**Background**

Laboratories spin microplates of infectious or toxic samples in a benchtop centrifuge. A cracked plate can release aerosol into the room. They need an exchangeable, sealed swing-out rotor that can be taken off the centrifuge closed and opened in a safety cabinet. About 600 will be made a year.

**Goals**

- Carry two stacks of five SBS plates (127.76 x 85.48 mm, 72 mm a stack), up to 500 g a side.
- Give at least 5,500 x g at the floor of the outermost plate.
- Let a whole stack be loaded on the bench and lifted in at once.
- Support the wells, which end about 2.5 mm above the foot of the plate's skirt (111 x 75 mm inside).
- Hold aerosol and spilled liquid; pass the bioseal test of IEC 61010-2-020.
- Show the plates while closed.
- Open, close, lock and release without tools, with at most 30 N of push or 2 N m of twist.

**Constraints**

- Drive speed: 6,300 rpm.
- Chamber room: 400 mm diameter, 200 mm high.
- Empty mass: 10 kg at most.
- Life: 20,000 full-speed runs. Rotating metal parts are to keep a factor of three on yield.
- Balance: ISO 21940 G6.3.
- Cleaning: 70% ethanol, and steam at 121 °C for 20 minutes with the rotor opened and its loose parts separated.
- The centrifuge's drive head is fixed. It has a 32 mm nose above a seating cone of 35° from the axis. Heights from the cone's top:
  - two spring pawls snap outward over a rim at 33 mm;
  - head and open pawls need a room 44 mm across, up to 52 mm;
  - two 7 mm driving pins on an 18 mm circle stand 8 mm higher;
  - a blunt 6 mm tip on the axis frees the pawls when pushed down to 39 mm, and must otherwise stay above 46 mm.

---

**What the speed does to half a kilogram**

At 6,300 rpm the angular speed is 660 rad/s. The acceleration target needs a radius of 5,500 / (1.118e-6 x 6,300²) = 124 mm at the plate floor. Each side carries 500 g. A full bucket then comes to about 2.0 kg with its centre of mass 117 mm out, so it pulls with 1.99 x 0.117 x 660² = 101 kN. Two pivots share that, 50.7 kN each. This load governs the yoke and the buckets.

**One sealed room, or two sealed buckets**

A cap on each bucket would be the smaller seal. But a 200 g cap 65 mm from the axis adds 0.2 x 0.065 x 660² = 5.7 kN to each bucket's pull, and there are two long rectangular seals to close. The yoke's arms would also run bare through the chamber air at 0.162 x 660 = 107 m/s. I put the yoke and both buckets inside a round bowl with one lid, all turning together. The seals become circles and the outside is smooth.

**Placing the pivots**

The pivots lie 89 mm from the axis. A hanging bucket is 110 mm wide, so its inner side comes to 34 mm from the axis, beside a hub of 31 mm radius. There is little room to move inward. The tray floor lies 49.8 mm below the pivot, which puts it at 138.8 mm when swung out.

The bucket's lower edges set the bowl's size. They are cut back at 45°, and the farthest corner passes 174.3 mm from the axis in mid-swing. The bowl's inside radius is 179 mm, so 4.7 mm remains. Without the facets the corners would hit the wall. In the same swing they pass 2.7 mm from the lid's outer skirt, which leaves little for a warped lid, so its warp after steam must be measured and the skirt shortened to suit.

**Carrying 50.7 kN at the tip of an arm**

The yoke is an H: a 30 mm web joins two arms 68 mm deep, each with two inward trunnions. The two pulls on an arm oppose each other through that arm, so the hub sees little of them.

A pressed-in steel pin of 42 mm would need a hole whose edge lies 6 mm from the arm's tip, too little metal to hold the pull. A 25 mm pin leaves 14.5 mm, but loads the aluminium bucket with 50,700 / (25 x 9.4) = 216 MPa. So the trunnions are one piece with the arms, 41.9 mm across with 10 mm root radii. A bonded ring of hardened stainless 420, 44.8 mm outside, gives a renewable bearing face at 120 MPa.

The yoke is aluminium 7075-T6. A block around it would weigh 21 kg for a 5.3 kg part, so it is forged, heat treated to T6 and milled all over. Inside corners are rounded for the cutters. The trunnion roots are polished and peened.

**Buckets that lift off**

Each bucket is milled from 7075-T6 plate. Slots in its ears open downward, so it hangs on the rings and lifts out without tools. Below the seat the slots are 2.5 mm deeper, so a tilted bucket does not jam on the trunnion ends. The slots are anodised and the rings greased, because friction decides how near to 90° the bucket swings.

**Loading a stack**

A tray of 1.2 mm stainless 304, laser-cut and bent, takes the plates on the bench. Its nest is 128.5 x 86.3 mm. Two loop handles rise 22 mm above the bucket's side walls, where fingers can reach them. An EPDM pad 2.5 mm thick fits inside the lowest plate's skirt and supports its wells. It can be stowed under the tray.

**Closing three leak paths**

The bowl is 2 mm aluminium 5052-H32, spun, which suits a round shell at this volume and asks for an even wall and generous radii. Its hoop stress is 2,680 x (0.18 x 660)² = 38 MPa. An inward lip at the rim holds back spilled liquid.

- At the rim, an EPDM seal grips that lip. Its thin fin leans inward, so spin presses it to the lid.
- At the hub, a skirt on the lid slides over an O-ring and squeezes it 17%.
- At the floor, an O-ring lies outside the six fixing screws.

The lid must be clear and stand steam, so it is injection-moulded in PEI, 3.5 mm thick. Latches at the rim would be heavy work: 50 g at 180 mm pulls with 3.9 kN. One central knob with an M16 x 2 thread closes both lid seals in 4.5 turns. Its shoulder lands on a stainless hub nut, so the squeeze does not depend on the hand. The lid stays captive between two PTFE washers and a circlip.

**Locking to the drive**

A hardened 420 sleeve under the bowl carries the 35° cone, the 32 mm bore and a 4° ramp for the pawls. The ramp alone holds only if friction exceeds the tangent of its angle; the pawl springs add to it. Greased steel gives only about 0.1. A ramp of 12° would need 0.21 and could let go; 4° needs 0.07. But it rises only 0.35 mm across its width, so it must be tried with the pawls: they must take up the play and hold when greased, and the button must still free them with at most 30 N. Holes of 7.5 mm in the hub take the driving pins.

The release runs down the centre of the knob: a green button, a spring and a pin that reaches 96 mm below the button. All of it lies outside the sealed room. The tip stands 46.5 mm above the cone's top and goes down to 38.5 mm.

Sleeve, trunnion rings, nut, knob, button and pin are turned; rim seal and pads are compression-moulded; the spring is coiled. Screws, O-rings, washers and clips are bought in standard sizes.

**Order of assembly**

1. Bond the rings to the trunnions. Fit the hub nut and both O-rings.
2. Bring bowl and sleeve up from below and tighten six M5 screws. The bowl's 342 mm opening passes the yoke.
3. Work the rim seal onto the lip. Balance by drilling the arms and choosing the length of four M5 screws.
4. Hang the buckets; add trays and pads.
5. Fit washer, lid, second washer and circlip to the knob. Screw the pin into the button, pass it through spring and knob, and secure it with an E-clip. Screw the lid down.

**Check against the brief**

- Plates: size met. The nest leaves 0.7 to 0.8 mm of play, and a 72 mm stack swung out ends 89 - 22 = 67 mm from the axis, clear of the 31 mm hub. The design load is 500 g a side, for which strength is missed.
- Acceleration: met, 6,160 x g at the outermost plate's foot and 6,050 where its wells end, against 5,500. Friction may leave plates about 4° short of square.
- Loading a whole stack: met by the tray.
- Well support: to be tested with the plates in use, also whether the upper four, which have no pad, need one.
- Bioseal: to be tested. A rotor shut cold and then warmed by some 20 K may vent at the lip, so it must not be left to warm up closed. The manual must say so, as does a laser mark in the anodising outside the bowl, which has no depth and so no shape in the model. A warning holds no aerosol, so this stays open: the seal must hold the 7 kPa that 20 K brings, or a filtered vent be added.
- Visibility: met, through clear amber.
- Hand forces: to be tested. The button's spring needs 17 N at full stroke, and the pawls add to that. I expect 1.5 N m at the knob.
- Drive head: nominal sizes match; the sliding fit of nose and bore, locking and release are to be tested.
- Room: met, 362 of 400 mm across and 175.5 of 200 mm high.
- Mass: missed, 10.7 kg. The metal went into yoke and buckets, and the rotor needs two hands. Strength comes first and will add to it, so the buyer must be asked whether the centrifuge's drive and guard can bear more than 10 kg.
- Factor of three on yield: missed. I estimate 290 MPa at the trunnion roots against 503, a factor of 1.7. The arms, the hub round its pin hole, the buckets, the bowl's lip and the tray's feet also fall short, at about 2.0 to 2.7. Stress falls with speed squared, so three is reached only below about 4,800 rpm. More metal would cost mass and swing room. Yet a yoke that breaks can hurt someone, so these parts must be made stouter until all keep three at 6,300 rpm: at most 503 / 3 = 168 MPa at the roots, and less if the forger guarantees a lower yield, as is common in thick sections. The chamber leaves 38 mm across for a wider bowl and the gap it needs to run free.
- Life: to be tested. I set retirement at 20,000 runs, which a cycle test must prove before release.
- Balance: missed with the buckets off centre. G6.3 allows 102 g mm; buckets paired within 0.5 g use up to 59, but 0.15 mm of end float lets each add 1,490 x 0.15 = 224. The trunnion ends must centre them more closely, and every rotor is to be tested.
- Cleaning: materials chosen for it; the rings' bond is to be tested in steam, and the yield that 7075-T6 keeps after repeated steaming must be worked out. Bleach must be kept off the aluminium.

The model that follows does not have the stouter parts yet. They hold up its release, as do the buckets' centring, the seal when warmed and the buyer's answer on mass.

design.py (build123d, millimetres) builds the pieces and their assembly, and ends with product, the parts list, where each made piece names the folder of its shop programs. Its other words: bodies: what moves as one, the first standing still; joins: how the copies of a body hold; joints: a tree, each at 0 in the pose drawn; after: joints that move first; holds_by: the pair that keeps a setting, or hand, or load; flexible: thin and springy; stops: copies that meet at the end of a range; followers: pushed along until they touch; springs: their two ends; order: each copy with the way it comes from, and how far; show: about six seconds of the product at work; comes_out: pulls right out; pushed: stays until it is moved on; bends: pressed aside as the other moves; part_of: the larger machine; yearly: how many are made in a year; spec: the ratings, loads, sizes and flows of such a product; turn: leaves its place by turning.

FILE: design.py
"""Sealed swing-out rotor for two stacks of microplates: 6300 rpm, 2 x 500 g."""
import math

from build123d import *


RPM, PAYLOAD_G = 6300, 500
LIFE_RUNS, BALANCE_GRADE = 20000, 6.3  # the rotor is retired after so many runs; ISO 21940 G, in two planes
ON_BASE = (Align.CENTER, Align.CENTER, Align.MIN)
FROM_TOP = (Align.CENTER, Align.CENTER, Align.MAX)

SLEEVE_D, SLEEVE_H, SLEEVE_BORE, SLEEVE_PLAY = 44, 43.3, 32, 0.03
FLANGE_D, FLANGE_T, FLANGE_ROOT = 86, 8, 0.6
CONE_ANGLE, CONE_H, RAMP_ANGLE = 35, 10, 4  # the ramp should hold the pawls even when greased, which is to be tried
BOLT_CIRCLE, BOLTS, BOLT_SINK, SINK_ROOT = 60, 6, 5.5, 0.5
M5_CLEAR, M5_SINK_D = 5.5, 9.5

# Bowl and the seal on its rim
BOWL_R, BOWL_H, BOWL_CORNER, BOWL_SHOULDER = 181, 135, 60, 6
BOWL_WALL, LIP_R = 2, 171
SEAL_R, SEAL_OUT_R, SEAL_ROUND = 167.5, 176, 0.5
SEAL_LEG, HEEL_T, HEEL_DEPTH, SEAL_GRIP = 2.3, 2.5, 7, 0.15  # the leg above and the heel below pinch the bowl's lip
FIN_L, FIN_T, FIN_ANGLE, LID_GAP = 8, 1.4, 30, 4  # the sealing lip, whose tip stands 2.1 over the lid's brim when free

# Yoke; heights from its foot
FOOT_D, FOOT_H, ARM_LOW = 86, 15, 44  # foot and underside of the arms
YOKE_H, PIVOT_H, PIVOT_X = 112, 80, 89
ARM_IN, ARM_OUT, ARM_TIP, ARM_BLUNT, ARM_FLAT, ARM_ROUND = 98, 144, 116, 9, 76, 3
WEB_W, WEB_TOP, WEB_BLEND, HUB_D, HUB_BLEND = 30, 98, 42, 62, 28
DISH_R, ROOT_R = 76, 5
BOSS_D, BOSS_LEAD = 58, 1
POCKET_X, POCKET_Y, POCKET_R, POCKET_IN, POCKET_DEPTH = 48, 123, 10, 105, 12
VENT_D, VENT_Y = 25, 113
TRIM_AT = [(x, y) for x in (-68, 68) for y in (-124, 124)]  # balance screws
TRIM_SINK, TRIM_TAP, TRIM_DRILL = 5.2, 32, 35  # for screws of 6 to 25, whose lengths are chosen on the balancing machine
CHAMBER_H, PIN_WAY_D = 52, 8  # room for the drive head's pawls
DRIVE_HOLE_D, DRIVE_LEAD_D, DRIVE_PIN_CIRCLE, DRIVE_PIN_L = 7.5, 11, 18, 8  # take the drive head's two pins of 7, and relieve the pin's way
BOLT_TAP, BOLT_DRILL = 9, 11
CORD, GROOVE_W = 3.5, 4.7  # O-rings
FLOOR_RING_D, FLOOR_GROOVE_DEPTH = 73, 2.8
HUB_RING_D, HUB_GROOVE_D, HUB_GROOVE_H = 53, 53.2, 105

# Trunnions, of one piece with the arms. Their ends centre the buckets; their peened roots bear the highest stress and set LIFE_RUNS.
# Each has a bonded ring of hardened steel, on which the bucket swings and which can be renewed
RING_BORE, RING_L, RING_MOUTH_L, RING_MOUTH_D, RING_EDGE, GLUE_PLAY = 42, 10, 3, 43, 0.3, 0.08  # the ring's mouth lies on the root
TRUNNION_D, TRUNNION_L, TRUNNION_ROOT, TRUNNION_LEAD = RING_BORE - GLUE_PLAY, 21, 10, 3
SLOT_W, SWING_PLAY, END_FLOAT = 45, 0.2, 0.15
TRUNNIONS = [(x, y) for y in (-1, 1) for x in (-1, 1)]

# Hub nut: takes the lid's thread
NUT_D, NUT_PLAY = 46, 0.1
NUT_FLANGE, NUT_BODY_D, NUT_H, NUT_SEAT_D, NUT_SEAT_DEPTH = 8, 26, 20, 27, 22.5
THREAD_D, THREAD_PITCH = 16, 2  # M16, 6H and 6g
MOUTH_D, MOUTH_H = 20, 4
NUT_CIRCLE, NUT_SCREWS, NUT_SCREW_TURN = 36, 4, 45
M3_CLEAR, M3_SINK_D, M3_SINK, M3_TAP, M3_DRILL = 3.4, 6, 3.2, 8.5, 10.5  # depths

# Bucket; heights from its trunnion axis
BUCKET_W, BUCKET_L, BUCKET_SIDE_L, EAR_W, BUCKET_ROUND = 110, 192, 142, 58, 3
EAR_TOP, EAR_FLAT, EAR_BASE, EAVES, EAR_ROOT, WALL_TOP, BUCKET_LOW = 35, 22, 72, 16, 8, -6, -63
BAY_W, BAY_L, BAY_R, BAY_FLOOR, BAY_FILLET = 92.5, 136, 11, -51, 3
KEEL = [(40, 58), (32, 66)]  # corner of the flat underside, whose 45 degree facets clear the bowl
SLOT_ROOT, FLARE_DEPTH = 4, 4  # the flare clears the trunnion's root
WAY_DEPTH, WAY_DROP = 2.5, 12  # the slot is deeper up to just under its seat, so that a tilted bucket cannot wedge
EAR_WINDOW_W, EAR_WINDOW_LOW, EAR_WINDOW_TOP, EAR_WINDOW_R = 28, -35, -16, 6.5
EAR_WINDOW_LEAD = 2.5  # on the inside, so that the tray's tab cannot hook in the window

# Tray: an SBS nest between the waists of its handles and tabs. Their feet are set out, so that the floor is flat
# under the whole base of a plate, and centre the tray in the bay; above the waists they lean out as lead-ins
NEST_L, NEST_W, SHEET, BEND_R = 128.5, 86.3, 1.2, 1.2
SEAT_L, SEAT_W, TAB_TUCK, HANDLE_TUCK = 129.4, 85.9, 15, 12  # the flat between the bends, and how far the feet lean in
TRAY_L, TRAY_W, TRAY_R = 129, 81, 12
WINDOW_W, WINDOW_L, WINDOW_R, WINDOW_PITCH = 56, 32, 4, 66
HANDLE_H, HANDLE_FOOT_L, HANDLE_TOP_L, HANDLE_LEAN = 67, 92, 74, 2.5  # at speed the bucket's walls prop the handles
POST_W, BAR_W, BAR_DROP, BAR_ROUND, FLOOR_ROUND = 15, 2.6, 2.6, 2.5, 2  # the grip bar is turned down, and so stands on edge to the spin
CURL_R, CURL_ANGLE = 1.8, 150  # the top of a post is one round bend
SILL_H = 9.5  # above the waist's bend
TAB_W, TAB_FLARE, TAB_LEAD, NOTCH_W, NOTCH_L = 22, 25, 3.5, 5, 8

# Pad: goes inside the skirt of an SBS plate, 111 x 75
PAD_L, PAD_W, PAD_R, PAD_T, PAD_PLAY = 106, 74, 12, 2.5, 0.6
DOT_D, DOT_DEPTH, DOT_PITCH = 3, 0.3, 6

# Lid: its upper face from the well outward, and the radius at each turn
LID_WALL, LID_HOLE, LID_R, LID_BRIM, LID_EDGE = 3.5, 25.4, 177.5, 10.5, 1.5
LID_LINE = [(LID_HOLE / 2, 0), (38, 0), (41, 4), (50, 4), (100, 25), (153, 28), (163, LID_BRIM), (LID_R, LID_BRIM)]
LID_RADII = [2, 4.5, 6, 150, 16, 2]
HUB_SKIRT_R, HUB_SKIRT_L = 29.4, 29  # slides over the hub's O-ring and squeezes it 17%
RIM_SKIRT_R, RIM_SKIRT_L = 166, 5  # guides the lid into the rim seal, clear of it
SKIRT_T, SKIRT_LEAD, SKIRT_LEAD_ANGLE, SKIRT_ROOT, DRAFT = 2.8, 4, 15, 1, 0.5

# Knob; heights from its base
KNOB_D, KNOB_H, KNOB_RIM_H, KNOB_RIM_W, KNOB_ROUND = 71, 32, 7, 3.5, 1
BASE_D, BASE_H, NECK_D, NECK_H = 48, 6, 43, 11
KNOB_DISH_D, KNOB_DISH_H, KNOB_DISH_WALL = 40, 19, 5
STEM_D, RELIEF_D, RELIEF_L, THREAD_L, THREAD_LEAD = 25, 13, 4, 13, 1.5
CLIP_GROOVE_D, CLIP_GROOVE_W, CLIP_T, LID_PLAY = 23.9, 1.3, 1.2, 0.2  # DIN 471 25 x 1.2
WASHER_BORE, WASHER_D, WASHER_T = 26, 44, 1.5  # stock thrust washers, one each side of the lid

# Button, release pin and spring
BUTTON_D, BUTTON_H, BUTTON_PROUD, BUTTON_ROUND, BUTTON_PLAY, STROKE = 26, 23, 2, 1.5, 0.3, 8
PIN_D, PIN_PLAY, PIN_L, PIN_CONE_L, PIN_TIP_D, PIN_TIP_ROUND = 6, 0.06, 96, 5, 3.5, 1.5
SPIGOT_D, SPIGOT_PITCH, SPIGOT_L, SPIGOT_NECK_D, SPIGOT_NECK_L, SPIGOT_TAP, SPIGOT_DRILL = 4, 0.7, 8, 3, 1.5, 9.5, 11  # M4
E_GROOVE_D, E_GROOVE_W, E_CLIP_T = 4, 0.75, 0.7  # DIN 6799 4
SPRING_D, SPRING_WIRE, SPRING_COILS, SPRING_L, SPRING_FREE, SPRING_WAY_D = 11, 0.9, 6, 20, 28, 12

# Heights in the rotor
YOKE_Z = FLANGE_T + BOWL_WALL
PIVOT_Z, HUB_Z, RIM_Z = YOKE_Z + PIVOT_H, YOKE_Z + YOKE_H, FLANGE_T + BOWL_H
FLOOR_Z = PIVOT_Z + BAY_FLOOR
LID_Z = RIM_Z + LID_GAP + LID_WALL - LID_BRIM
KNOB_Z = LID_Z + WASHER_T
STEM_L = KNOB_Z - HUB_Z
BUTTON_SEAT = KNOB_H + BUTTON_PROUD - BUTTON_H  # the button's underside, over the knob's base
BUTTON_Z = KNOB_Z + BUTTON_SEAT
CLIP_DROP = 2 * WASHER_T + LID_WALL + LID_PLAY  # the circlip's groove, under the knob's base
E_DROP = BUTTON_SEAT + STEM_L + THREAD_L  # the E-clip's groove, under the button
RING_Y = ARM_IN - TRUNNION_ROOT + RING_MOUTH_L  # the mouth of a trunnion ring
SLOT_DEPTH = BUCKET_L / 2 - (ARM_IN - TRUNNION_L - END_FLOAT)
OUT_R = BEND_R + SHEET


def tan(degrees):
    return math.tan(math.radians(degrees))


def sin(degrees):
    return math.sin(math.radians(degrees))


def cos(degrees):
    return math.cos(math.radians(degrees))


RAMP_H = ((SLEEVE_D - SLEEVE_PLAY - SLEEVE_BORE) / 2 - 1) * tan(RAMP_ANGLE)


def all_round(quarter):
    """A closed outline from its corners in the first quadrant, anticlockwise."""
    half = [*quarter, *[(-x, y) for x, y in reversed(quarter)]]
    return [*half, *[(-x, -y) for x, y in half]]


def at_radius(shapes, r):
    return shapes.filter_by(lambda v: abs(v.X - r) < 0.01)


def at_height(shapes, h):
    return shapes.filter_by(lambda v: abs(v.Y - h) < 0.01)


def tapped(d, pitch, tap_depth, drill_depth):
    """A blind tapped hole at each of the present locations."""
    Hole(d / 2, tap_depth)
    Hole((d - pitch) / 2, drill_depth)


def make_sleeve():
    bore, outer = SLEEVE_BORE / 2, (SLEEVE_D - SLEEVE_PLAY) / 2
    with BuildPart() as sleeve:
        with BuildSketch(Plane.XZ) as half:
            Polygon((bore + CONE_H * tan(CONE_ANGLE), 0), (FLANGE_D / 2, 0), (FLANGE_D / 2, FLANGE_T), (outer, FLANGE_T),
                    (outer, SLEEVE_H - 1), (outer - 1, SLEEVE_H), (bore, SLEEVE_H - RAMP_H), (bore, CONE_H), align=None)
            chamfer(at_radius(half.vertices(), FLANGE_D / 2), 0.5)
            fillet(at_radius(at_height(half.vertices(), FLANGE_T), outer), FLANGE_ROOT)
        revolve(axis=Axis.Z)
        with Locations(Plane.XY.reverse()), PolarLocations(BOLT_CIRCLE / 2, BOLTS):
            CounterBoreHole(M5_CLEAR / 2, M5_SINK_D / 2, BOLT_SINK, FLANGE_T)
        floors = sleeve.edges(Select.LAST).filter_by_position(Axis.Z, BOLT_SINK, BOLT_SINK)
        fillet(floors.group_by(SortBy.LENGTH)[-1], SINK_ROOT)
    return sleeve.part


def make_bowl():
    with BuildPart() as bowl:
        with BuildSketch(Plane.XZ):
            for inset, mode in ((0, Mode.ADD), (BOWL_WALL, Mode.SUBTRACT)):
                with BuildLine():
                    r, top = BOWL_R - inset, BOWL_H - inset
                    wall = FilletPolyline((0, inset), (r, inset), (r, top), (0, top), radius=[BOWL_CORNER - inset, BOWL_SHOULDER - inset])
                    Line(wall @ 1, wall @ 0)
                make_face(mode=mode)
        revolve(axis=Axis.Z)
        with Locations((0, 0, BOWL_H)):
            Hole(LIP_R, BOWL_WALL)  # the lip that is left holds back spilled liquid
        with Locations(Plane.XY.reverse()):
            CounterSinkHole(SLEEVE_D / 2, SLEEVE_D / 2 + FLANGE_ROOT, BOWL_WALL, 90)
        with PolarLocations(BOLT_CIRCLE / 2, BOLTS):
            Hole(M5_CLEAR / 2)
    return bowl.part


def make_rim_seal():
    """Its groove grips the bowl's lip, whose top is z = 0. Its fin leans inward, so that spin and spilled liquid press it to the lid.
    Its heel follows the bowl's shoulder to the wall, where the spin seats it, so that the fin's pull cannot roll it off the lip."""
    under, root, wall = SEAL_GRIP - BOWL_WALL, LIP_R + SEAL_GRIP, BOWL_R - BOWL_WALL
    with BuildPart() as seal:
        with BuildSketch(Plane.XZ) as section:
            Polygon((SEAL_R, under - HEEL_T), (wall - HEEL_T, under - HEEL_T), (wall - HEEL_T, -HEEL_DEPTH), (wall, -HEEL_DEPTH), (wall, under),
                    (root, under), (root, -SEAL_GRIP), (SEAL_OUT_R, -SEAL_GRIP), (SEAL_OUT_R, SEAL_LEG), (SEAL_R, SEAL_LEG), align=None)
            for inset in (0, HEEL_T):
                fillet(at_radius(at_height(section.vertices(), under - inset), wall - inset), BOWL_SHOULDER - BOWL_WALL - inset)
            with Locations(Location((SEAL_OUT_R, SEAL_LEG), -FIN_ANGLE)):
                Rectangle(FIN_L, FIN_T, align=Align.MAX)
            fillet(section.vertices().filter_by(lambda v: v.X < LIP_R or v.Y > 0 and v.X < SEAL_OUT_R - 1), SEAL_ROUND)
        revolve(axis=Axis.Z)
    return seal.part


def yoke_outline():
    with BuildSketch() as plan:
        Polygon(*all_round([(WEB_W / 2, ARM_IN), (ARM_TIP, ARM_IN), (ARM_TIP, ARM_IN + ARM_BLUNT), (ARM_FLAT, ARM_OUT)]), align=None)
        Circle(HUB_D / 2)
        fillet(plan.vertices().filter_by(lambda v: abs(v.Y) > ARM_IN + 1), ARM_ROUND)
        fillet(plan.vertices().filter_by(lambda v: abs(v.X) < WEB_W and abs(v.Y) > HUB_D), WEB_BLEND)
        fillet(plan.vertices().filter_by(lambda v: abs(v.X) < WEB_W and abs(v.Y) < HUB_D / 2), HUB_BLEND)
    return plan.sketch


def arm_pocket():
    with BuildSketch() as pocket:
        SlotArc(Edge.make_three_point_arc((-POCKET_X, POCKET_Y), (0, POCKET_IN + POCKET_R), (POCKET_X, POCKET_Y)), 2 * POCKET_R)
        with Locations((0, POCKET_Y)):
            SlotCenterToCenter(2 * POCKET_X, 2 * POCKET_R)
    return pocket.sketch


def make_yoke():
    with BuildPart() as pocket:
        with BuildSketch(Plane.XY.offset(YOKE_H)):
            add(arm_pocket())
        extrude(amount=-POCKET_DEPTH)
        fillet(pocket.edges().group_by(Axis.Z)[0], ROOT_R)
    with BuildPart() as trunnion:
        with BuildSketch(Plane.XZ) as half:
            Rectangle(TRUNNION_D / 2, TRUNNION_L, align=Align.MIN)
            chamfer(at_radius(at_height(half.vertices(), TRUNNION_L), TRUNNION_D / 2), TRUNNION_LEAD)
            with Locations((TRUNNION_D / 2 + TRUNNION_ROOT, TRUNNION_ROOT)):
                Rectangle(TRUNNION_ROOT, TRUNNION_ROOT, align=Align.MAX)
                Circle(TRUNNION_ROOT, mode=Mode.SUBTRACT)
        revolve(axis=Axis.Z)
    with BuildPart() as yoke:
        extrude(yoke_outline(), YOKE_H)
        with BuildSketch(Plane.XZ) as turned:  # the room under the arms, and the dish round the boss
            Polygon((FOOT_D / 2, 0), (BOWL_R, 0), (BOWL_R, ARM_LOW), (FOOT_D / 2, ARM_LOW), align=None)
            Polygon((BOSS_D / 2, WEB_TOP), (DISH_R, WEB_TOP), (DISH_R, YOKE_H), (BOSS_D / 2, YOKE_H), align=None)
            fillet(at_height(turned.vertices(), WEB_TOP) + at_radius(at_height(turned.vertices(), ARM_LOW), FOOT_D / 2), ROOT_R)
        revolve(axis=Axis.Z, mode=Mode.SUBTRACT)
        Cylinder(FOOT_D / 2, FOOT_H, align=ON_BASE)
        chamfer(yoke.edges().group_by(Axis.Z)[-1].filter_by(lambda e: e.is_closed), BOSS_LEAD)
        with BuildSketch(Plane.XZ):  # O-ring grooves in the foot and round the boss
            with Locations(((FLOOR_RING_D + CORD) / 2, 0)):
                Rectangle(GROOVE_W, 2 * FLOOR_GROOVE_DEPTH)
            with Locations((HUB_GROOVE_D / 2, HUB_GROOVE_H)):
                Rectangle(CORD, GROOVE_W, align=Align.MIN)
        revolve(axis=Axis.Z, mode=Mode.SUBTRACT)
        with PolarLocations(0, 2):
            add(pocket.part, mode=Mode.SUBTRACT)
        with GridLocations(0, 2 * VENT_Y, 1, 2):
            Hole(VENT_D / 2)
        with Locations(*[(x, y, YOKE_H) for x, y in TRIM_AT]):
            Hole(M5_SINK_D / 2, TRIM_SINK)
            tapped(5, 0.8, TRIM_TAP, TRIM_DRILL)
        with Locations(*[Location((x * PIVOT_X, y * ARM_IN, PIVOT_H), (90 * y, 0, 0)) for x, y in TRUNNIONS]):
            add(trunnion.part)
        Box(2 * ARM_TIP, 2 * BOWL_R, YOKE_H, align=ON_BASE, mode=Mode.INTERSECT)  # the roots run out at the arms' tips
        with Locations((0, 0, YOKE_H)):
            CounterBoreHole(NUT_SEAT_D / 2, NUT_D / 2, NUT_FLANGE, NUT_SEAT_DEPTH)
        with Locations((0, 0, YOKE_H - NUT_FLANGE)), PolarLocations(NUT_CIRCLE / 2, NUT_SCREWS, NUT_SCREW_TURN):
            tapped(3, 0.5, M3_TAP, M3_DRILL)
        with Locations(Plane.XY.reverse()):
            CounterBoreHole(PIN_WAY_D / 2, SLEEVE_D / 2, CHAMBER_H)
            with Locations((0, 0, -CHAMBER_H)), PolarLocations(DRIVE_PIN_CIRCLE / 2, 2, 90):
                CounterSinkHole(DRIVE_HOLE_D / 2, DRIVE_LEAD_D / 2, YOKE_H - CHAMBER_H - NUT_SEAT_DEPTH, 90)
            with PolarLocations(BOLT_CIRCLE / 2, BOLTS):
                tapped(5, 0.8, BOLT_TAP, BOLT_DRILL)
    return yoke.part


def make_trunnion_ring():
    """Its mouth is z = 0."""
    bore, outer = RING_BORE / 2, (SLOT_W - SWING_PLAY) / 2
    with BuildPart() as ring:
        with BuildSketch(Plane.XZ) as section:
            Polygon((RING_MOUTH_D / 2, 0), (outer, 0), (outer, RING_L), (bore, RING_L), (bore, RING_MOUTH_L), align=None)
            chamfer(at_radius(section.vertices(), outer), RING_EDGE)
        revolve(axis=Axis.Z)
    return ring.part


def make_hub_nut():
    """Its top, on which the knob's shoulder lands, is z = 0."""
    with BuildPart() as nut:
        Cylinder((NUT_D - NUT_PLAY) / 2, NUT_FLANGE, align=FROM_TOP)
        Cylinder(NUT_BODY_D / 2, NUT_H, align=FROM_TOP)
        chamfer(nut.edges().filter_by(GeomType.CIRCLE).group_by(Axis.Z)[0] + nut.edges().group_by(Axis.Z)[-1], 0.5)
        CounterBoreHole(THREAD_D / 2, MOUTH_D / 2, MOUTH_H)
        with PolarLocations(NUT_CIRCLE / 2, NUT_SCREWS, NUT_SCREW_TURN):
            CounterBoreHole(M3_CLEAR / 2, M3_SINK_D / 2, M3_SINK)
    return nut.part


def bucket_outline():
    with BuildSketch() as plan:
        Polygon(*all_round([(BUCKET_W / 2, BUCKET_SIDE_L / 2), (EAR_W / 2, BUCKET_L / 2)]), align=None)
        fillet(plan.vertices(), BUCKET_ROUND)
    return plan.sketch


def beside_ear():
    """What is cut away on one side of the ears, down to the top of the side wall."""
    with BuildSketch() as waste:
        Polygon((EAR_BASE / 2, WALL_TOP), (BUCKET_W, WALL_TOP), (BUCKET_W, EAR_TOP), (EAR_FLAT / 2, EAR_TOP), (EAR_BASE / 2, EAVES), align=None)
        fillet(at_radius(at_height(waste.vertices(), WALL_TOP), EAR_BASE / 2), EAR_ROOT)
    return waste.sketch


def ear_window():
    with BuildSketch() as window:
        with Locations((0, (EAR_WINDOW_LOW + EAR_WINDOW_TOP) / 2)):
            RectangleRounded(EAR_WINDOW_W, EAR_WINDOW_TOP - EAR_WINDOW_LOW, EAR_WINDOW_R)
    return window.sketch


def make_bucket():
    face = BUCKET_L / 2
    with BuildPart() as bay:
        with BuildSketch(Plane.XY.offset(BAY_FLOOR)):
            RectangleRounded(BAY_W, BAY_L, BAY_R)
        extrude(amount=EAR_TOP - BAY_FLOOR)
        fillet(bay.edges().group_by(Axis.Z)[0], BAY_FILLET)
    with BuildPart() as end:  # all that is cut from one ear; the slot is open downward, so that the bucket lifts off its trunnions
        for depth, top in ((SLOT_DEPTH, 0), (SLOT_DEPTH + WAY_DEPTH, -WAY_DROP)):
            with BuildSketch(Plane.XZ.offset(face - depth)):
                SlotCenterPoint((0, BUCKET_LOW), (0, top), SLOT_W)
            slot = extrude(amount=depth, mode=Mode.PRIVATE)
            add(slot.fillet(SLOT_ROOT, slot.edges().group_by(Axis.Y)[-1]))
        with BuildSketch(Plane.XZ.offset(face - FLARE_DEPTH)):
            SlotCenterPoint((0, BUCKET_LOW), (0, 0), SLOT_W)
        extrude(amount=FLARE_DEPTH, taper=-45)
        mouth = Plane.XZ.offset(BAY_L / 2 + EAR_WINDOW_LEAD) * ear_window()
        extrude(mouth, SLOT_DEPTH)
        extrude(mouth, -EAR_WINDOW_LEAD, taper=-45)
    with BuildPart() as bucket:
        with BuildSketch(Plane.XY.offset(BUCKET_LOW)):
            Polygon(*all_round(KEEL), align=None)
        with BuildSketch(Plane.XY.offset(EAR_TOP)):
            Polygon(*all_round(KEEL), align=None)
            offset(amount=EAR_TOP - BUCKET_LOW, kind=Kind.INTERSECTION)
        loft(ruled=True)
        extrude(bucket_outline(), -BUCKET_LOW, both=True, mode=Mode.INTERSECT)
        add(bay.part, mode=Mode.SUBTRACT)
        with PolarLocations(0, 2):
            add(extrude(Plane.XZ * beside_ear(), BUCKET_L, both=True, mode=Mode.PRIVATE), mode=Mode.SUBTRACT)
            add(end.part, mode=Mode.SUBTRACT)
    return bucket.part


def foot(seat, nest, tuck):
    """The straight that leans in from a bend of the tray's floor to the waist."""
    return ((seat - nest) / 2 + BEND_R * cos(tuck) - OUT_R * (1 - cos(tuck))) / sin(tuck)


# The tray's folds from the floor outward: each bend's angle, upward if positive, its inside radius, and the straight after it
HANDLE_FOOT = foot(SEAT_W, NEST_W, HANDLE_TUCK)
POST_LOW = OUT_R + (OUT_R + BEND_R) * sin(HANDLE_TUCK) + HANDLE_FOOT * cos(HANDLE_TUCK) + BEND_R * sin(HANDLE_LEAN)
POST_HIGH = HANDLE_H - SHEET - CURL_R
POST_L = (POST_HIGH + CURL_R * sin(HANDLE_LEAN) - POST_LOW) / cos(HANDLE_LEAN)
CURL_X = NEST_W / 2 + POST_L * sin(HANDLE_LEAN) + CURL_R + SHEET
BAR_PLANE = Plane((CURL_X, 0, POST_HIGH), (0, 1, 0), (-cos(CURL_ANGLE + HANDLE_LEAN), 0, sin(CURL_ANGLE + HANDLE_LEAN)))
HANDLE_FOLDS = [(90 + HANDLE_TUCK, BEND_R, HANDLE_FOOT), (-HANDLE_TUCK - HANDLE_LEAN, BEND_R, POST_L), (-CURL_ANGLE, CURL_R, BAR_DROP + BAR_W)]
TAB_FOLDS = [(90 + TAB_TUCK, BEND_R, foot(SEAT_L, NEST_L, TAB_TUCK)), (-TAB_TUCK - TAB_FLARE, BEND_R, TAB_LEAD)]


def folded(seat, folds):
    """The section of a strip of the tray, with those folds at each end of the flat."""
    with BuildSketch() as section:
        with BuildLine():
            last = Line((0, 0), (seat / 2, 0))
            for angle, radius, length in folds:
                bend = JernArc(last @ 1, last % 1, radius + SHEET if angle > 0 else radius, angle)
                last = Line(bend @ 1, bend @ 1 + (bend % 1) * length)
            offset(amount=SHEET, side=Side.LEFT)
        make_face()
        mirror(about=Plane.YZ)
    return section.sketch


def tray_floor():
    with BuildSketch() as floor:
        RectangleRounded(TRAY_W, TRAY_L, TRAY_R)
        Rectangle(SEAT_W, HANDLE_FOOT_L)
        fillet(floor.vertices().filter_by(lambda v: abs(v.X) < SEAT_W / 2 - 1 and abs(v.Y) < HANDLE_FOOT_L / 2 + 1), FLOOR_ROUND)
        with GridLocations(0, TRAY_L, 1, 2):
            Rectangle(TAB_W + 2 * NOTCH_W, 2 * NOTCH_L, mode=Mode.SUBTRACT)
    return floor.sketch


def make_tray():
    wide, top, high = HANDLE_FOOT_L / 2, HANDLE_TOP_L / 2, POST_HIGH - BAR_DROP - BAR_W
    with BuildPart() as tray:
        extrude(Plane.XZ * folded(SEAT_W, HANDLE_FOLDS), wide, both=True)
        with BuildSketch(Plane.YZ):  # the handles taper
            Polygon((-wide, 0), (wide, 0), (wide, SILL_H), (top, high), (top, HANDLE_H), (-top, HANDLE_H), (-top, high), (-wide, SILL_H), align=None)
        extrude(amount=BUCKET_W, both=True, mode=Mode.INTERSECT)
        wide, top = wide - POST_W, top - POST_W
        with BuildSketch(Plane.YZ) as loop:  # their openings run through the upper bend and leave the bar
            Polygon((-wide, SILL_H), (wide, SILL_H), (top, high), (top, HANDLE_H), (-top, HANDLE_H), (-top, high), align=None)
            fillet(at_height(loop.vertices(), SILL_H), WINDOW_R)
        extrude(amount=CURL_X, both=True, mode=Mode.SUBTRACT)
        with BuildSketch(BAR_PLANE, Plane(Rot(0, 0, 180) * BAR_PLANE.location)), Locations((0, -BAR_DROP)):
            RectangleRounded(2 * top, 4 * CURL_R, BAR_ROUND, align=(Align.CENTER, Align.MIN))
        extrude(amount=2 * CURL_R, mode=Mode.SUBTRACT)
        extrude(tray_floor(), SHEET)
        extrude(Plane.YZ * folded(SEAT_L, TAB_FOLDS), TAB_W / 2, both=True)
        with BuildSketch():
            with GridLocations(0, WINDOW_PITCH, 1, 2):
                RectangleRounded(WINDOW_W, WINDOW_L, WINDOW_R)
        extrude(amount=SHEET, mode=Mode.SUBTRACT)
    return tray.part


def make_pad():
    """Two bosses under z = 0 go into the tray's windows."""
    with BuildPart() as pad:
        with BuildSketch():
            RectangleRounded(PAD_W, PAD_L, PAD_R)
        extrude(amount=PAD_T)
        with BuildSketch():
            with GridLocations(0, WINDOW_PITCH, 1, 2):
                RectangleRounded(WINDOW_W - PAD_PLAY, WINDOW_L - PAD_PLAY, WINDOW_R)
        extrude(amount=-SHEET)
        with Locations((0, 0, PAD_T)), GridLocations(DOT_PITCH, DOT_PITCH, 11, 16):
            Hole(DOT_D / 2, DOT_DEPTH)
        with Locations((0, 0, -SHEET)), GridLocations(0, WINDOW_PITCH, 1, 2), GridLocations(DOT_PITCH, DOT_PITCH, 8, 4):
            Hole(DOT_D / 2, DOT_DEPTH)
    return pad.part


def skirt(r, way, top, end):
    """Section of a skirt whose working face is at radius r, with draft and a lead-in; its wall lies to one way of r."""
    lean = (top - end) * tan(DRAFT)
    return [(r - way * lean / 2, top), (r + way * lean / 2, end + SKIRT_LEAD), (r + way * (lean / 2 + SKIRT_LEAD * tan(SKIRT_LEAD_ANGLE)), end),
            (r + way * SKIRT_T, end), (r + way * (SKIRT_T + 2 * lean), top)][::way]


def lid_section():
    with BuildSketch() as section:
        with BuildLine():
            FilletPolyline(*LID_LINE, radius=LID_RADII)
            offset(amount=LID_WALL, side=Side.RIGHT)
        make_face()
        fillet(at_height(at_radius(section.vertices(), LID_R), LID_BRIM), LID_EDGE)
        Polygon(*skirt(HUB_SKIRT_R, 1, -1, -HUB_SKIRT_L), align=None)
        Polygon(*skirt(RIM_SKIRT_R, -1, LID_BRIM - 1, -RIM_SKIRT_L), align=None)
        for r, z in ((HUB_SKIRT_R + SKIRT_T / 2, -LID_WALL), (RIM_SKIRT_R - SKIRT_T / 2, LID_BRIM - LID_WALL)):
            roots = section.vertices().filter_by(lambda v: abs(v.Y - z) < 0.5 and abs(v.X - r) < SKIRT_T)
            fillet(roots, SKIRT_ROOT)
    return section.sketch


def make_lid():
    with BuildPart() as lid:
        with BuildSketch(Plane.XZ):
            add(lid_section())
        revolve(axis=Axis.Z)
    return lid.part


def make_knob():
    rim, end = KNOB_D / 2, -STEM_L - THREAD_L
    with BuildPart() as knob:
        with BuildSketch(Plane.XZ) as half:
            Polygon((0, end), (THREAD_D / 2 - THREAD_LEAD, end), (THREAD_D / 2, end + THREAD_LEAD), (THREAD_D / 2, -STEM_L), (STEM_D / 2, -STEM_L),
                    (STEM_D / 2, 0), (BASE_D / 2, 0), (BASE_D / 2, BASE_H), (NECK_D / 2, NECK_H), (rim, KNOB_H - KNOB_RIM_H), (rim, KNOB_H),
                    (rim - KNOB_RIM_W, KNOB_H), (rim - KNOB_RIM_W, KNOB_H - KNOB_DISH_WALL), (KNOB_DISH_D / 2, KNOB_DISH_H),
                    (0, KNOB_DISH_H), align=None)
            fillet(at_height(half.vertices(), KNOB_H) + at_height(half.vertices(), NECK_H), KNOB_ROUND)
            for d, top, width in ((RELIEF_D, -STEM_L, RELIEF_L), (CLIP_GROOVE_D, -CLIP_DROP, CLIP_GROOVE_W)):
                with Locations((d / 2, top)):
                    Rectangle(STEM_D, width, align=(Align.MIN, Align.MAX), mode=Mode.SUBTRACT)
        revolve(axis=Axis.Z)
        with Locations((0, 0, KNOB_DISH_H)):
            Hole(BUTTON_D / 2, KNOB_DISH_H - BUTTON_SEAT + STROKE)  # its floor stops the button
            Hole(SPRING_WAY_D / 2, KNOB_DISH_H - BUTTON_SEAT + SPRING_L)
            Hole(PIN_D / 2)
    return knob.part


def make_button():
    with BuildPart() as button:
        Cylinder((BUTTON_D - BUTTON_PLAY) / 2, BUTTON_H, align=ON_BASE)
        fillet(button.edges().group_by(Axis.Z)[-1], BUTTON_ROUND)
        chamfer(button.edges().group_by(Axis.Z)[0], 0.5)
        tapped(SPIGOT_D, SPIGOT_PITCH, SPIGOT_TAP, SPIGOT_DRILL)
    return button.part


def make_release_pin():
    """Its shoulder, under the button, is z = 0; its blunt cone spreads the drive head's pawls."""
    r, spigot = (PIN_D - PIN_PLAY) / 2, SPIGOT_D / 2
    with BuildPart() as pin:
        with BuildSketch(Plane.XZ) as half:
            Polygon((0, -PIN_L), (PIN_TIP_D / 2, -PIN_L), (r, PIN_CONE_L - PIN_L), (r, 0), (spigot, 0), (spigot, SPIGOT_L - 0.5),
                    (spigot - 0.5, SPIGOT_L), (0, SPIGOT_L), align=None)
            fillet(at_radius(at_height(half.vertices(), -PIN_L), PIN_TIP_D / 2), PIN_TIP_ROUND)
            for d, top, width in ((E_GROOVE_D, -E_DROP, E_GROOVE_W), (SPIGOT_NECK_D, SPIGOT_NECK_L, SPIGOT_NECK_L)):
                with Locations((d / 2, top)):
                    Rectangle(PIN_D, width, align=(Align.MIN, Align.MAX), mode=Mode.SUBTRACT)
        revolve(axis=Axis.Z)
    return pin.part


def make_ring(outer, inner, height):
    with BuildPart() as ring:
        Cylinder(outer / 2, height, align=ON_BASE)
        Hole(inner / 2)
    return ring.part


def make_spring():
    return make_ring(SPRING_D, SPRING_D - 2 * SPRING_WIRE, SPRING_L)


def make_o_ring(bore):
    with BuildPart() as ring:
        Torus((bore + CORD) / 2, CORD / 2)
    return ring.part


def make_cap_screw(d, length, head, key):
    with BuildPart() as screw:
        Cylinder(head / 2, d, align=ON_BASE)
        chamfer(screw.edges().group_by(Axis.Z)[-1], d / 10)
        Cylinder(d / 2, length, align=FROM_TOP)
        with BuildSketch(Plane.XY.offset(d)):
            RegularPolygon(key / 2, 6, major_radius=False)
        extrude(amount=-0.55 * d, mode=Mode.SUBTRACT)
    return screw.part


def make_circlip():
    inner, width, lug, gap = CLIP_GROOVE_D / 2, 3, 4.4, 4.2
    with BuildPart() as clip:
        with BuildSketch():
            with Locations((0, 0.2 * width)):
                Circle(inner + 0.8 * width)
            Rectangle(gap + 8, inner + lug, align=(Align.CENTER, Align.MAX))
            Circle(inner + lug, mode=Mode.INTERSECT)
            Circle(inner, mode=Mode.SUBTRACT)
            Rectangle(gap, 2 * inner, align=(Align.CENTER, Align.MAX), mode=Mode.SUBTRACT)
            with Locations((0, -inner - 1.8)), GridLocations(gap + 4, 0, 2, 1):
                Circle(1, mode=Mode.SUBTRACT)
        extrude(amount=CLIP_T)
    return clip.part


def make_e_clip():
    with BuildPart() as clip:
        add(make_ring(9, E_GROOVE_D, E_CLIP_T))
        Box(E_GROOVE_D, 3.3, 2, align=(Align.MIN, Align.CENTER, Align.CENTER), mode=Mode.SUBTRACT)
        with Locations((E_GROOVE_D, 0)):
            Box(1, 5, 2, mode=Mode.SUBTRACT)
    return clip.part

if __name__ == "__main__":
    bucket, tray, pad = make_bucket(), make_tray(), make_pad()
    ring, washer = make_trunnion_ring(), make_ring(WASHER_D, WASHER_BORE, WASHER_T)
    m5, trim, m3 = make_cap_screw(5, 12, 8.5, 4), make_cap_screw(5, 16, 8.5, 4), make_cap_screw(3, 12, 5.5, 2.5)
    assembly = Compound(children=[
        Location((0, 0, YOKE_Z)) * make_yoke(),  # Yoke-1
        *[Location((x * PIVOT_X, y * RING_Y, PIVOT_Z), (90 * y, 0, 0)) * ring for x, y in TRUNNIONS],  # Trunnion ring
        Location((0, 0, FLANGE_T)) * make_bowl(),  # Bowl-1
        Location((0, 0, RIM_Z)) * make_rim_seal(),  # Rim seal-1
        Location((0, 0, 0)) * make_sleeve(),  # Drive sleeve-1
        *[place * Location((0, 0, BOLT_SINK), (180, 0, 0)) * m5 for place in PolarLocations(BOLT_CIRCLE / 2, BOLTS)],  # Sleeve screw
        Location((0, 0, YOKE_Z + FLOOR_GROOVE_DEPTH / 2)) * make_o_ring(FLOOR_RING_D),  # Floor O-ring-1
        Location((0, 0, YOKE_Z + HUB_GROOVE_H + GROOVE_W / 2)) * make_o_ring(HUB_RING_D),  # Hub O-ring-1
        *[Location((x, y, YOKE_Z + YOKE_H - TRIM_SINK)) * trim for x, y in TRIM_AT],  # Balance screw
        Location((0, 0, HUB_Z)) * make_hub_nut(),  # Hub nut-1
        *[place * Location((0, 0, HUB_Z - M3_SINK)) * m3 for place in PolarLocations(NUT_CIRCLE / 2, NUT_SCREWS, NUT_SCREW_TURN)],  # Nut screw
        *[Location((x, 0, PIVOT_Z)) * bucket for x in (-PIVOT_X, PIVOT_X)],  # Bucket
        # for a run each pad lies in its tray and bears the wells, as the first does; the second is stowed beneath its tray
        Location((-PIVOT_X, 0, FLOOR_Z)) * tray,  # Tray-1
        Location((-PIVOT_X, 0, FLOOR_Z + SHEET)) * pad,  # Pad-1
        Location((PIVOT_X, 0, FLOOR_Z + PAD_T)) * tray,  # Tray-2
        Location((PIVOT_X, 0, FLOOR_Z + PAD_T), (180, 0, 0)) * pad,  # Pad-2
        Location((0, 0, LID_Z)) * make_lid(),  # Lid-1
        Location((0, 0, LID_Z)) * washer,  # Thrust washer-1
        Location((0, 0, KNOB_Z - CLIP_DROP)) * washer,  # Thrust washer-2
        Location((0, 0, KNOB_Z)) * make_knob(),  # Knob-1
        Location((0, 0, KNOB_Z - CLIP_DROP - CLIP_GROOVE_W)) * make_circlip(),  # Circlip-1
        Location((0, 0, BUTTON_Z)) * make_button(),  # Button-1
        Location((0, 0, BUTTON_Z)) * make_release_pin(),  # Release pin-1
        Location((0, 0, BUTTON_Z - SPRING_L)) * make_spring(),  # Button spring-1
        Location((0, 0, BUTTON_Z - E_DROP - E_CLIP_T)) * make_e_clip(),  # E-clip-1
    ])


def copies(name, count):
    return [f"{name}-{k + 1}" for k in range(count)]


def thread(male, d, pitch, start, end):
    return {"male": male, "d": d, "pitch": pitch, "from": start, "to": end}


UP, DOWN = [0, 0, 1], [0, 0, -1]
ENGAGED = THREAD_L - MOUTH_H
UNSCREWED = 360 * ENGAGED / THREAD_PITCH
SIDES, RINGS = ((1, -1), (2, 1)), copies("Trunnion ring", 4)
SWING = [-3.7, 116]  # a bucket is free from the hub to the lid; it hangs at 0 and runs at 90
BUCKET_LIFT, TRAY_LIFT, LID_LIFT = 125, 110, 100
LID_OFF = {"unscrew": UNSCREWED, "lid": LID_LIFT}
DRIVE_LIFT = YOKE_Z + CHAMBER_H + DRIVE_PIN_L
KNOB_GRIP = [KNOB_D / 2, 0, KNOB_Z + KNOB_H - KNOB_RIM_H / 2]
BUCKET_GRIP = [-PIVOT_X - (BUCKET_W + BAY_W) / 4, HANDLE_FOOT_L / 2 + 6, PIVOT_Z + WALL_TOP - 4]
BUCKET_PUSH = [-PIVOT_X + (BUCKET_W + BAY_W) / 4, HANDLE_FOOT_L / 2 + 8, PIVOT_Z + WALL_TOP]
TRAY_GRIP = list((Pos(PIVOT_X, 0, FLOOR_Z + PAD_T) * BAR_PLANE.location * Pos(0, -BAR_DROP - BAR_W / 2, CURL_R + SHEET)).position)
LID_DRAG = [["Knob-1", "Hub nut-1"], ["Lid-1", "Rim seal-1"], ["Lid-1", "Hub O-ring-1"], "grease"]
RCF = 1.118e-6 * (PIVOT_X - BAY_FLOOR - SHEET) * RPM**2
SWUNG_G, SWUNG_R = 1490 + PAYLOAD_G, 117  # a full bucket, and the radius of its centre of mass
PULL = SWUNG_G * SWUNG_R * 1e-6 * (RPM * math.pi / 30) ** 2

product = {
    "name": "Sealed swing-out microplate rotor",
    "yearly": 600,
    "part_of": "benchtop centrifuge",
    "pieces": {
        "Yoke": {"folder": "yoke", "material": "aluminium 7075-T6", "finish": "black anodised aluminium"},
        "Trunnion ring": {"folder": "trunnion_ring", "material": "stainless steel 420", "finish": "stainless steel"},
        # the bowl's anodising is laser-marked outside: "Do not leave to warm up closed"
        "Bowl": {"folder": "bowl", "material": "aluminium 5052-H32", "finish": "anodised aluminium", "inside": "black paint"},
        "Rim seal": {"folder": "rim_seal", "material": "rubber EPDM", "finish": "black rubber"},  # 80 Shore A
        "Drive sleeve": {"folder": "sleeve", "material": "stainless steel 420", "finish": "stainless steel"},
        "Hub nut": {"folder": "hub_nut", "material": "stainless steel 303", "finish": "stainless steel",
                    "threads": [thread(False, THREAD_D, THREAD_PITCH, [0, 0, -MOUTH_H], [0, 0, -NUT_H])]},
        "Bucket": {"folder": "bucket", "material": "aluminium 7075-T6", "finish": "black anodised aluminium"},
        "Tray": {"folder": "tray", "material": "stainless steel 304", "finish": "stainless steel"},  # quarter-hard sheet
        "Pad": {"folder": "pad", "material": "rubber EPDM", "finish": "black rubber"},
        "Lid": {"folder": "lid", "material": "PEI", "finish": "clear amber plastic"},
        "Knob": {"folder": "knob", "material": "aluminium 6061-T6", "finish": "aluminium",
                 "threads": [thread(True, THREAD_D, THREAD_PITCH, [0, 0, -STEM_L - RELIEF_L], [0, 0, -STEM_L - THREAD_L])]},
        "Button": {"folder": "button", "material": "aluminium 6061-T6", "finish": "green anodised aluminium",
                   "threads": [thread(False, SPIGOT_D, SPIGOT_PITCH, [0, 0, 0], [0, 0, SPIGOT_TAP])]},
        "Release pin": {"folder": "release_pin", "material": "stainless steel 420", "finish": "stainless steel",
                        "threads": [thread(True, SPIGOT_D, SPIGOT_PITCH, [0, 0, SPIGOT_NECK_L], [0, 0, SPIGOT_L])]},
        "Button spring": {"folder": "spring", "material": "stainless spring steel 301", "finish": "stainless steel"},
        # all screws, and the release pin in its button, are set with threadlocker, which has no piece
        "Sleeve screw": {"bought": "ISO4762 M5x12", "material": "stainless steel 316", "finish": "stainless steel"},
        "Balance screw": {"bought": "ISO4762 M5x16", "material": "stainless steel 316", "finish": "stainless steel"},
        "Nut screw": {"bought": "ISO4762 M3x12", "material": "stainless steel 316", "finish": "stainless steel"},
        "Floor O-ring": {"bought": f"ORING {FLOOR_RING_D}x{CORD}", "material": "rubber EPDM"},
        "Hub O-ring": {"bought": f"ORING {HUB_RING_D}x{CORD}", "material": "rubber EPDM"},
        "Thrust washer": {"bought": "PTFE thrust washer 26 x 44 x 1.5", "material": "PTFE", "finish": "white plastic", "grams": 3.2},
        "Circlip": {"bought": "shaft circlip DIN 471 25 x 1.2, groove 23.9 x 1.3", "material": "stainless spring steel 301",
                    "finish": "stainless steel", "grams": 1.8, "flexible": True},
        "E-clip": {"bought": "DIN6799 4", "material": "stainless spring steel 301", "finish": "stainless steel"},
    },
    "bodies": {
        "rotor": [],
        "bucket 1": ["Bucket-1"], "tray 1": ["Tray-1", "Pad-1"],
        "bucket 2": ["Bucket-2", "Pad-2"], "tray 2": ["Tray-2"],
        # washers and circlip are free to turn, and the spring lies between knob and button
        "knob": ["Knob-1", "Circlip-1", *copies("Thrust washer", 2), "Button spring-1"],
        "lid": ["Lid-1"],
        "button": ["Button-1", "Release pin-1", "E-clip-1"],
    },
    "joins": [["Pad-1", "Tray-1", "rests"], ["Pad-2", "Bucket-2", "rests"], *[[ring, "Yoke-1", "glue"] for ring in RINGS]],
    "joints": [
        {"name": "unscrew", "type": "screw", "on": "rotor", "moves": "knob", "at": [0, 0, HUB_Z], "axis": UP, "pitch": THREAD_PITCH,
         "range": [0, UNSCREWED], "comes_out": True},
        # the lid is captive on the knob and leaves with it, but its seals keep it from turning
        {"name": "lid", "type": "slide", "on": "rotor", "moves": "lid", "at": [0, 0, LID_Z], "axis": UP, "range": [0, LID_LIFT],
         "comes_out": True, "holds_by": ["Lid-1", "Hub O-ring-1"], "after": {"unscrew": UNSCREWED}},
        {"name": "release", "type": "slide", "on": "knob", "moves": "button", "at": [0, 0, BUTTON_Z], "axis": DOWN, "range": [0, STROKE]},
        # only lifting a bucket out needs the lid off; it swings with the lid on
        *[{"name": f"bucket {n}", "type": "turn-slide", "on": "rotor", "moves": f"bucket {n}", "at": [way * PIVOT_X, 0, PIVOT_Z],
           "axis": UP, "about": [0, -way, 0], "range": {"turn": SWING, "slide": [0, BUCKET_LIFT]},
           "comes_out": True, "holds_by": "load", "after": LID_OFF} for n, way in SIDES],
        *[{"name": f"lift tray {n}", "type": "slide", "on": f"bucket {n}", "moves": f"tray {n}", "at": [way * PIVOT_X, 0, FLOOR_Z],
           "axis": UP, "range": [0, TRAY_LIFT], "comes_out": True, "holds_by": "hand", "after": LID_OFF} for n, way in SIDES],
    ],
    "stops": [{"joint": "unscrew", "at": 0, "between": ["Knob-1", "Hub nut-1"]},
              {"joint": "release", "at": 0, "between": ["E-clip-1", "Knob-1"]},
              {"joint": "release", "at": STROKE, "between": ["Button-1", "Knob-1"]},
              *[{"joint": f"bucket {n}.turn", "at": SWING[0], "between": [f"Bucket-{n}", "Yoke-1"]} for n, _ in SIDES]],
    "bends": [["Rim seal-1", "Lid-1"]],
    "followers": [{"joint": "lid", "between": ["Lid-1", "Thrust washer-2"], "pushed": True}],
    "springs": [{"copy": "Button spring-1", "from": ["knob", [0, 0, BUTTON_Z - SPRING_L]], "to": ["button", [0, 0, BUTTON_Z]]}],
    "order": [
        {"put": ["Yoke-1"]},
        {"put": RINGS[:2], "from": [0, 1, 0], "travel": 20},
        {"put": RINGS[2:], "from": [0, -1, 0], "travel": 20},
        {"put": ["Hub nut-1"], "from": UP, "travel": 30},
        {"put": copies("Nut screw", 4), "from": UP, "travel": 20},
        {"put": ["Hub O-ring-1"], "from": UP, "travel": 10},
        {"put": ["Floor O-ring-1"], "from": DOWN, "travel": 10},
        {"put": ["Bowl-1"], "from": DOWN, "travel": 140},
        {"put": ["Drive sleeve-1"], "from": DOWN, "travel": 45},
        {"put": copies("Sleeve screw", BOLTS), "from": DOWN, "travel": 20},
        {"put": ["Rim seal-1"], "from": UP, "travel": 10},
        # the rotor is balanced now: metal is drilled from the arms' tops and undersides, and these screws trim the rest
        {"put": copies("Balance screw", 4), "from": UP, "travel": 30},
        {"put": copies("Bucket", 2), "from": UP, "travel": BUCKET_LIFT},
        {"put": ["Tray-1", "Pad-2"], "from": UP, "travel": TRAY_LIFT},
        {"put": ["Pad-1", "Tray-2"], "from": UP, "travel": TRAY_LIFT},
        {"group": "plunger", "steps": [{"put": ["Button-1"]}, {"put": ["Release pin-1"], "from": DOWN, "travel": 15}]},
        {"group": "cover", "steps": [
            {"put": ["Knob-1"]},
            {"put": ["Thrust washer-1"], "from": DOWN, "travel": 40},
            {"put": ["Lid-1"], "from": DOWN, "travel": 70},
            {"put": ["Thrust washer-2"], "from": DOWN, "travel": 35},
            {"put": ["Circlip-1"], "from": DOWN, "travel": 35},
            {"put": ["Button spring-1"], "from": UP, "travel": 45},
            {"put": ["@plunger"], "from": UP, "travel": 120},
            {"put": ["E-clip-1"], "from": [-1, 0, 0], "travel": 15}]},
        {"put": ["@cover"], "from": UP, "travel": 95},
    ],
    "show": [{"move": {"bucket 1.turn": 90, "bucket 2.turn": 90}, "seconds": 1.5},
             {"move": {"bucket 1.turn": 0, "bucket 2.turn": 0}, "seconds": 1.5},
             {"move": {"release": STROKE}, "seconds": 0.5}, {"move": {"release": 0}, "seconds": 0.5},
             {"move": {"unscrew": UNSCREWED}, "seconds": 2}],
    "spec": {
        "size": [2 * BOWL_R, 2 * BOWL_R, BUTTON_Z + BUTTON_H], "grams": 10700,
        "rpm": RPM, "rcf": round(RCF), "life_runs": LIFE_RUNS, "balance_grade": BALANCE_GRADE,
        "range_c": [-10, 121], "meets": ["water", "ethanol", "autoclave"],  # autoclaved with the lid off
        "wetted": ["Bowl-1", "Lid-1", "Rim seal-1", "Yoke-1", "Hub O-ring-1", "Floor O-ring-1", *RINGS,
                   *copies("Bucket", 2), *copies("Tray", 2), *copies("Pad", 2)],
        "mates": [["Tray-2", "SBS nest"]],  # both trays are alike
        "loads": [{"joint": "unscrew", "newton_metres": 2}, {"joint": "release", "newtons": 30},
                  {"on": "Knob-1", "newtons": 120, "way": UP},  # carried full, by the knob
                  *[{"on": "Yoke-1", "newtons": round(PULL / 2, -2), "way": [x, 0, 0],
                     "at": [x * PIVOT_X, y * (RING_Y - RING_L / 2), PIVOT_Z]} for x, y in TRUNNIONS],
                  # swung out, a bucket's pull stands square to its floor
                  {"on": "Bucket-1", "newtons": round(PULL, -2), "way": DOWN, "at": [-PIVOT_X, 0, FLOOR_Z]}],
        "acts": [
            {"act": "rotor lid open", "joint": "unscrew", "from": 0, "to": UNSCREWED, "grip": "Knob-1", "at": KNOB_GRIP, "hold": "Bowl-1",
             "by": LID_DRAG, "curve": [[0, 1100], [20, 400], [390, 130], [700, 130], [1100, 40], [UNSCREWED, 30]], "source": "worked"},
            {"act": "lift the lid", "joint": "lid", "from": ENGAGED, "to": LID_LIFT, "grip": "Lid-1", "at": [0, -LID_R + 1, LID_Z + LID_BRIM - 2],
             "hold": "Bowl-1", "by": [], "curve": [[ENGAGED, 7.3], [LID_LIFT, 7.3]], "source": "worked"},
            {"act": "bucket hang", "joint": "bucket 1.slide", "from": BUCKET_LIFT, "to": 0, "grip": "Bucket-1",
             "at": BUCKET_GRIP, "hold": "Bowl-1", "by": [["Bucket-1", RINGS[0]]],
             "curve": [[BUCKET_LIFT, -14.5], [0, -14.5]], "source": "worked"},
            {"act": "nudge the bucket", "joint": "bucket 1.turn", "from": 0, "to": 30, "grip": "Bucket-1",
             "at": BUCKET_PUSH, "hold": "Bowl-1", "by": [["Bucket-1", RINGS[0]], "grease"],
             "curve": [[0, 0.5], [15, 2.8], [30, 4.9]], "source": "worked"},
            {"act": "lift the tray out", "joint": "lift tray 2", "from": 0, "to": TRAY_LIFT, "grip": "Tray-2", "at": TRAY_GRIP, "hold": "Bowl-1",
             "by": [], "curve": [[0, 1.3], [TRAY_LIFT, 1.3]], "source": "worked"},
            {"act": "plate in nest", "mate": "SBS plate", "from": HANDLE_H, "to": 0, "grip": "Tray-2", "at": [PIVOT_X, 0, FLOOR_Z + PAD_T + SHEET],
             "hold": "Tray-2", "by": [], "curve": [[HANDLE_H, 0.6], [2, 0.6], [0, 2]], "source": "worked"},
            {"act": "lower the tray", "joint": "lift tray 2", "from": TRAY_LIFT, "to": 0, "grip": "Tray-2", "at": TRAY_GRIP, "hold": "Bowl-1",
             "by": [], "curve": [[TRAY_LIFT, -1.3], [0, -1.3]], "source": "worked"},
            {"act": "rotor lid close", "joint": "unscrew", "from": UNSCREWED, "to": 0, "grip": "Knob-1", "at": KNOB_GRIP, "hold": "Bowl-1",
             "by": LID_DRAG, "curve": [[UNSCREWED, 20], [1100, 40], [750, 380], [420, 150], [20, 670], [0, 1500]], "source": "worked"},
            {"act": "press the release button", "joint": "release", "from": 0, "to": STROKE, "grip": "Button-1", "at": [0, 0, BUTTON_Z + BUTTON_H],
             "hold": "Knob-1", "by": ["Button spring-1"], "curve": [[0, 8.3], [STROKE, 16.7]], "source": "worked"},
            {"act": "lift the rotor off the drive", "mate": "centrifuge drive head", "from": 0, "to": DRIVE_LIFT,
             "grip": "Knob-1", "at": KNOB_GRIP, "by": [], "curve": [[0, 113], [2, 105], [DRIVE_LIFT, 105]], "source": "worked"},
        ],
    },
}
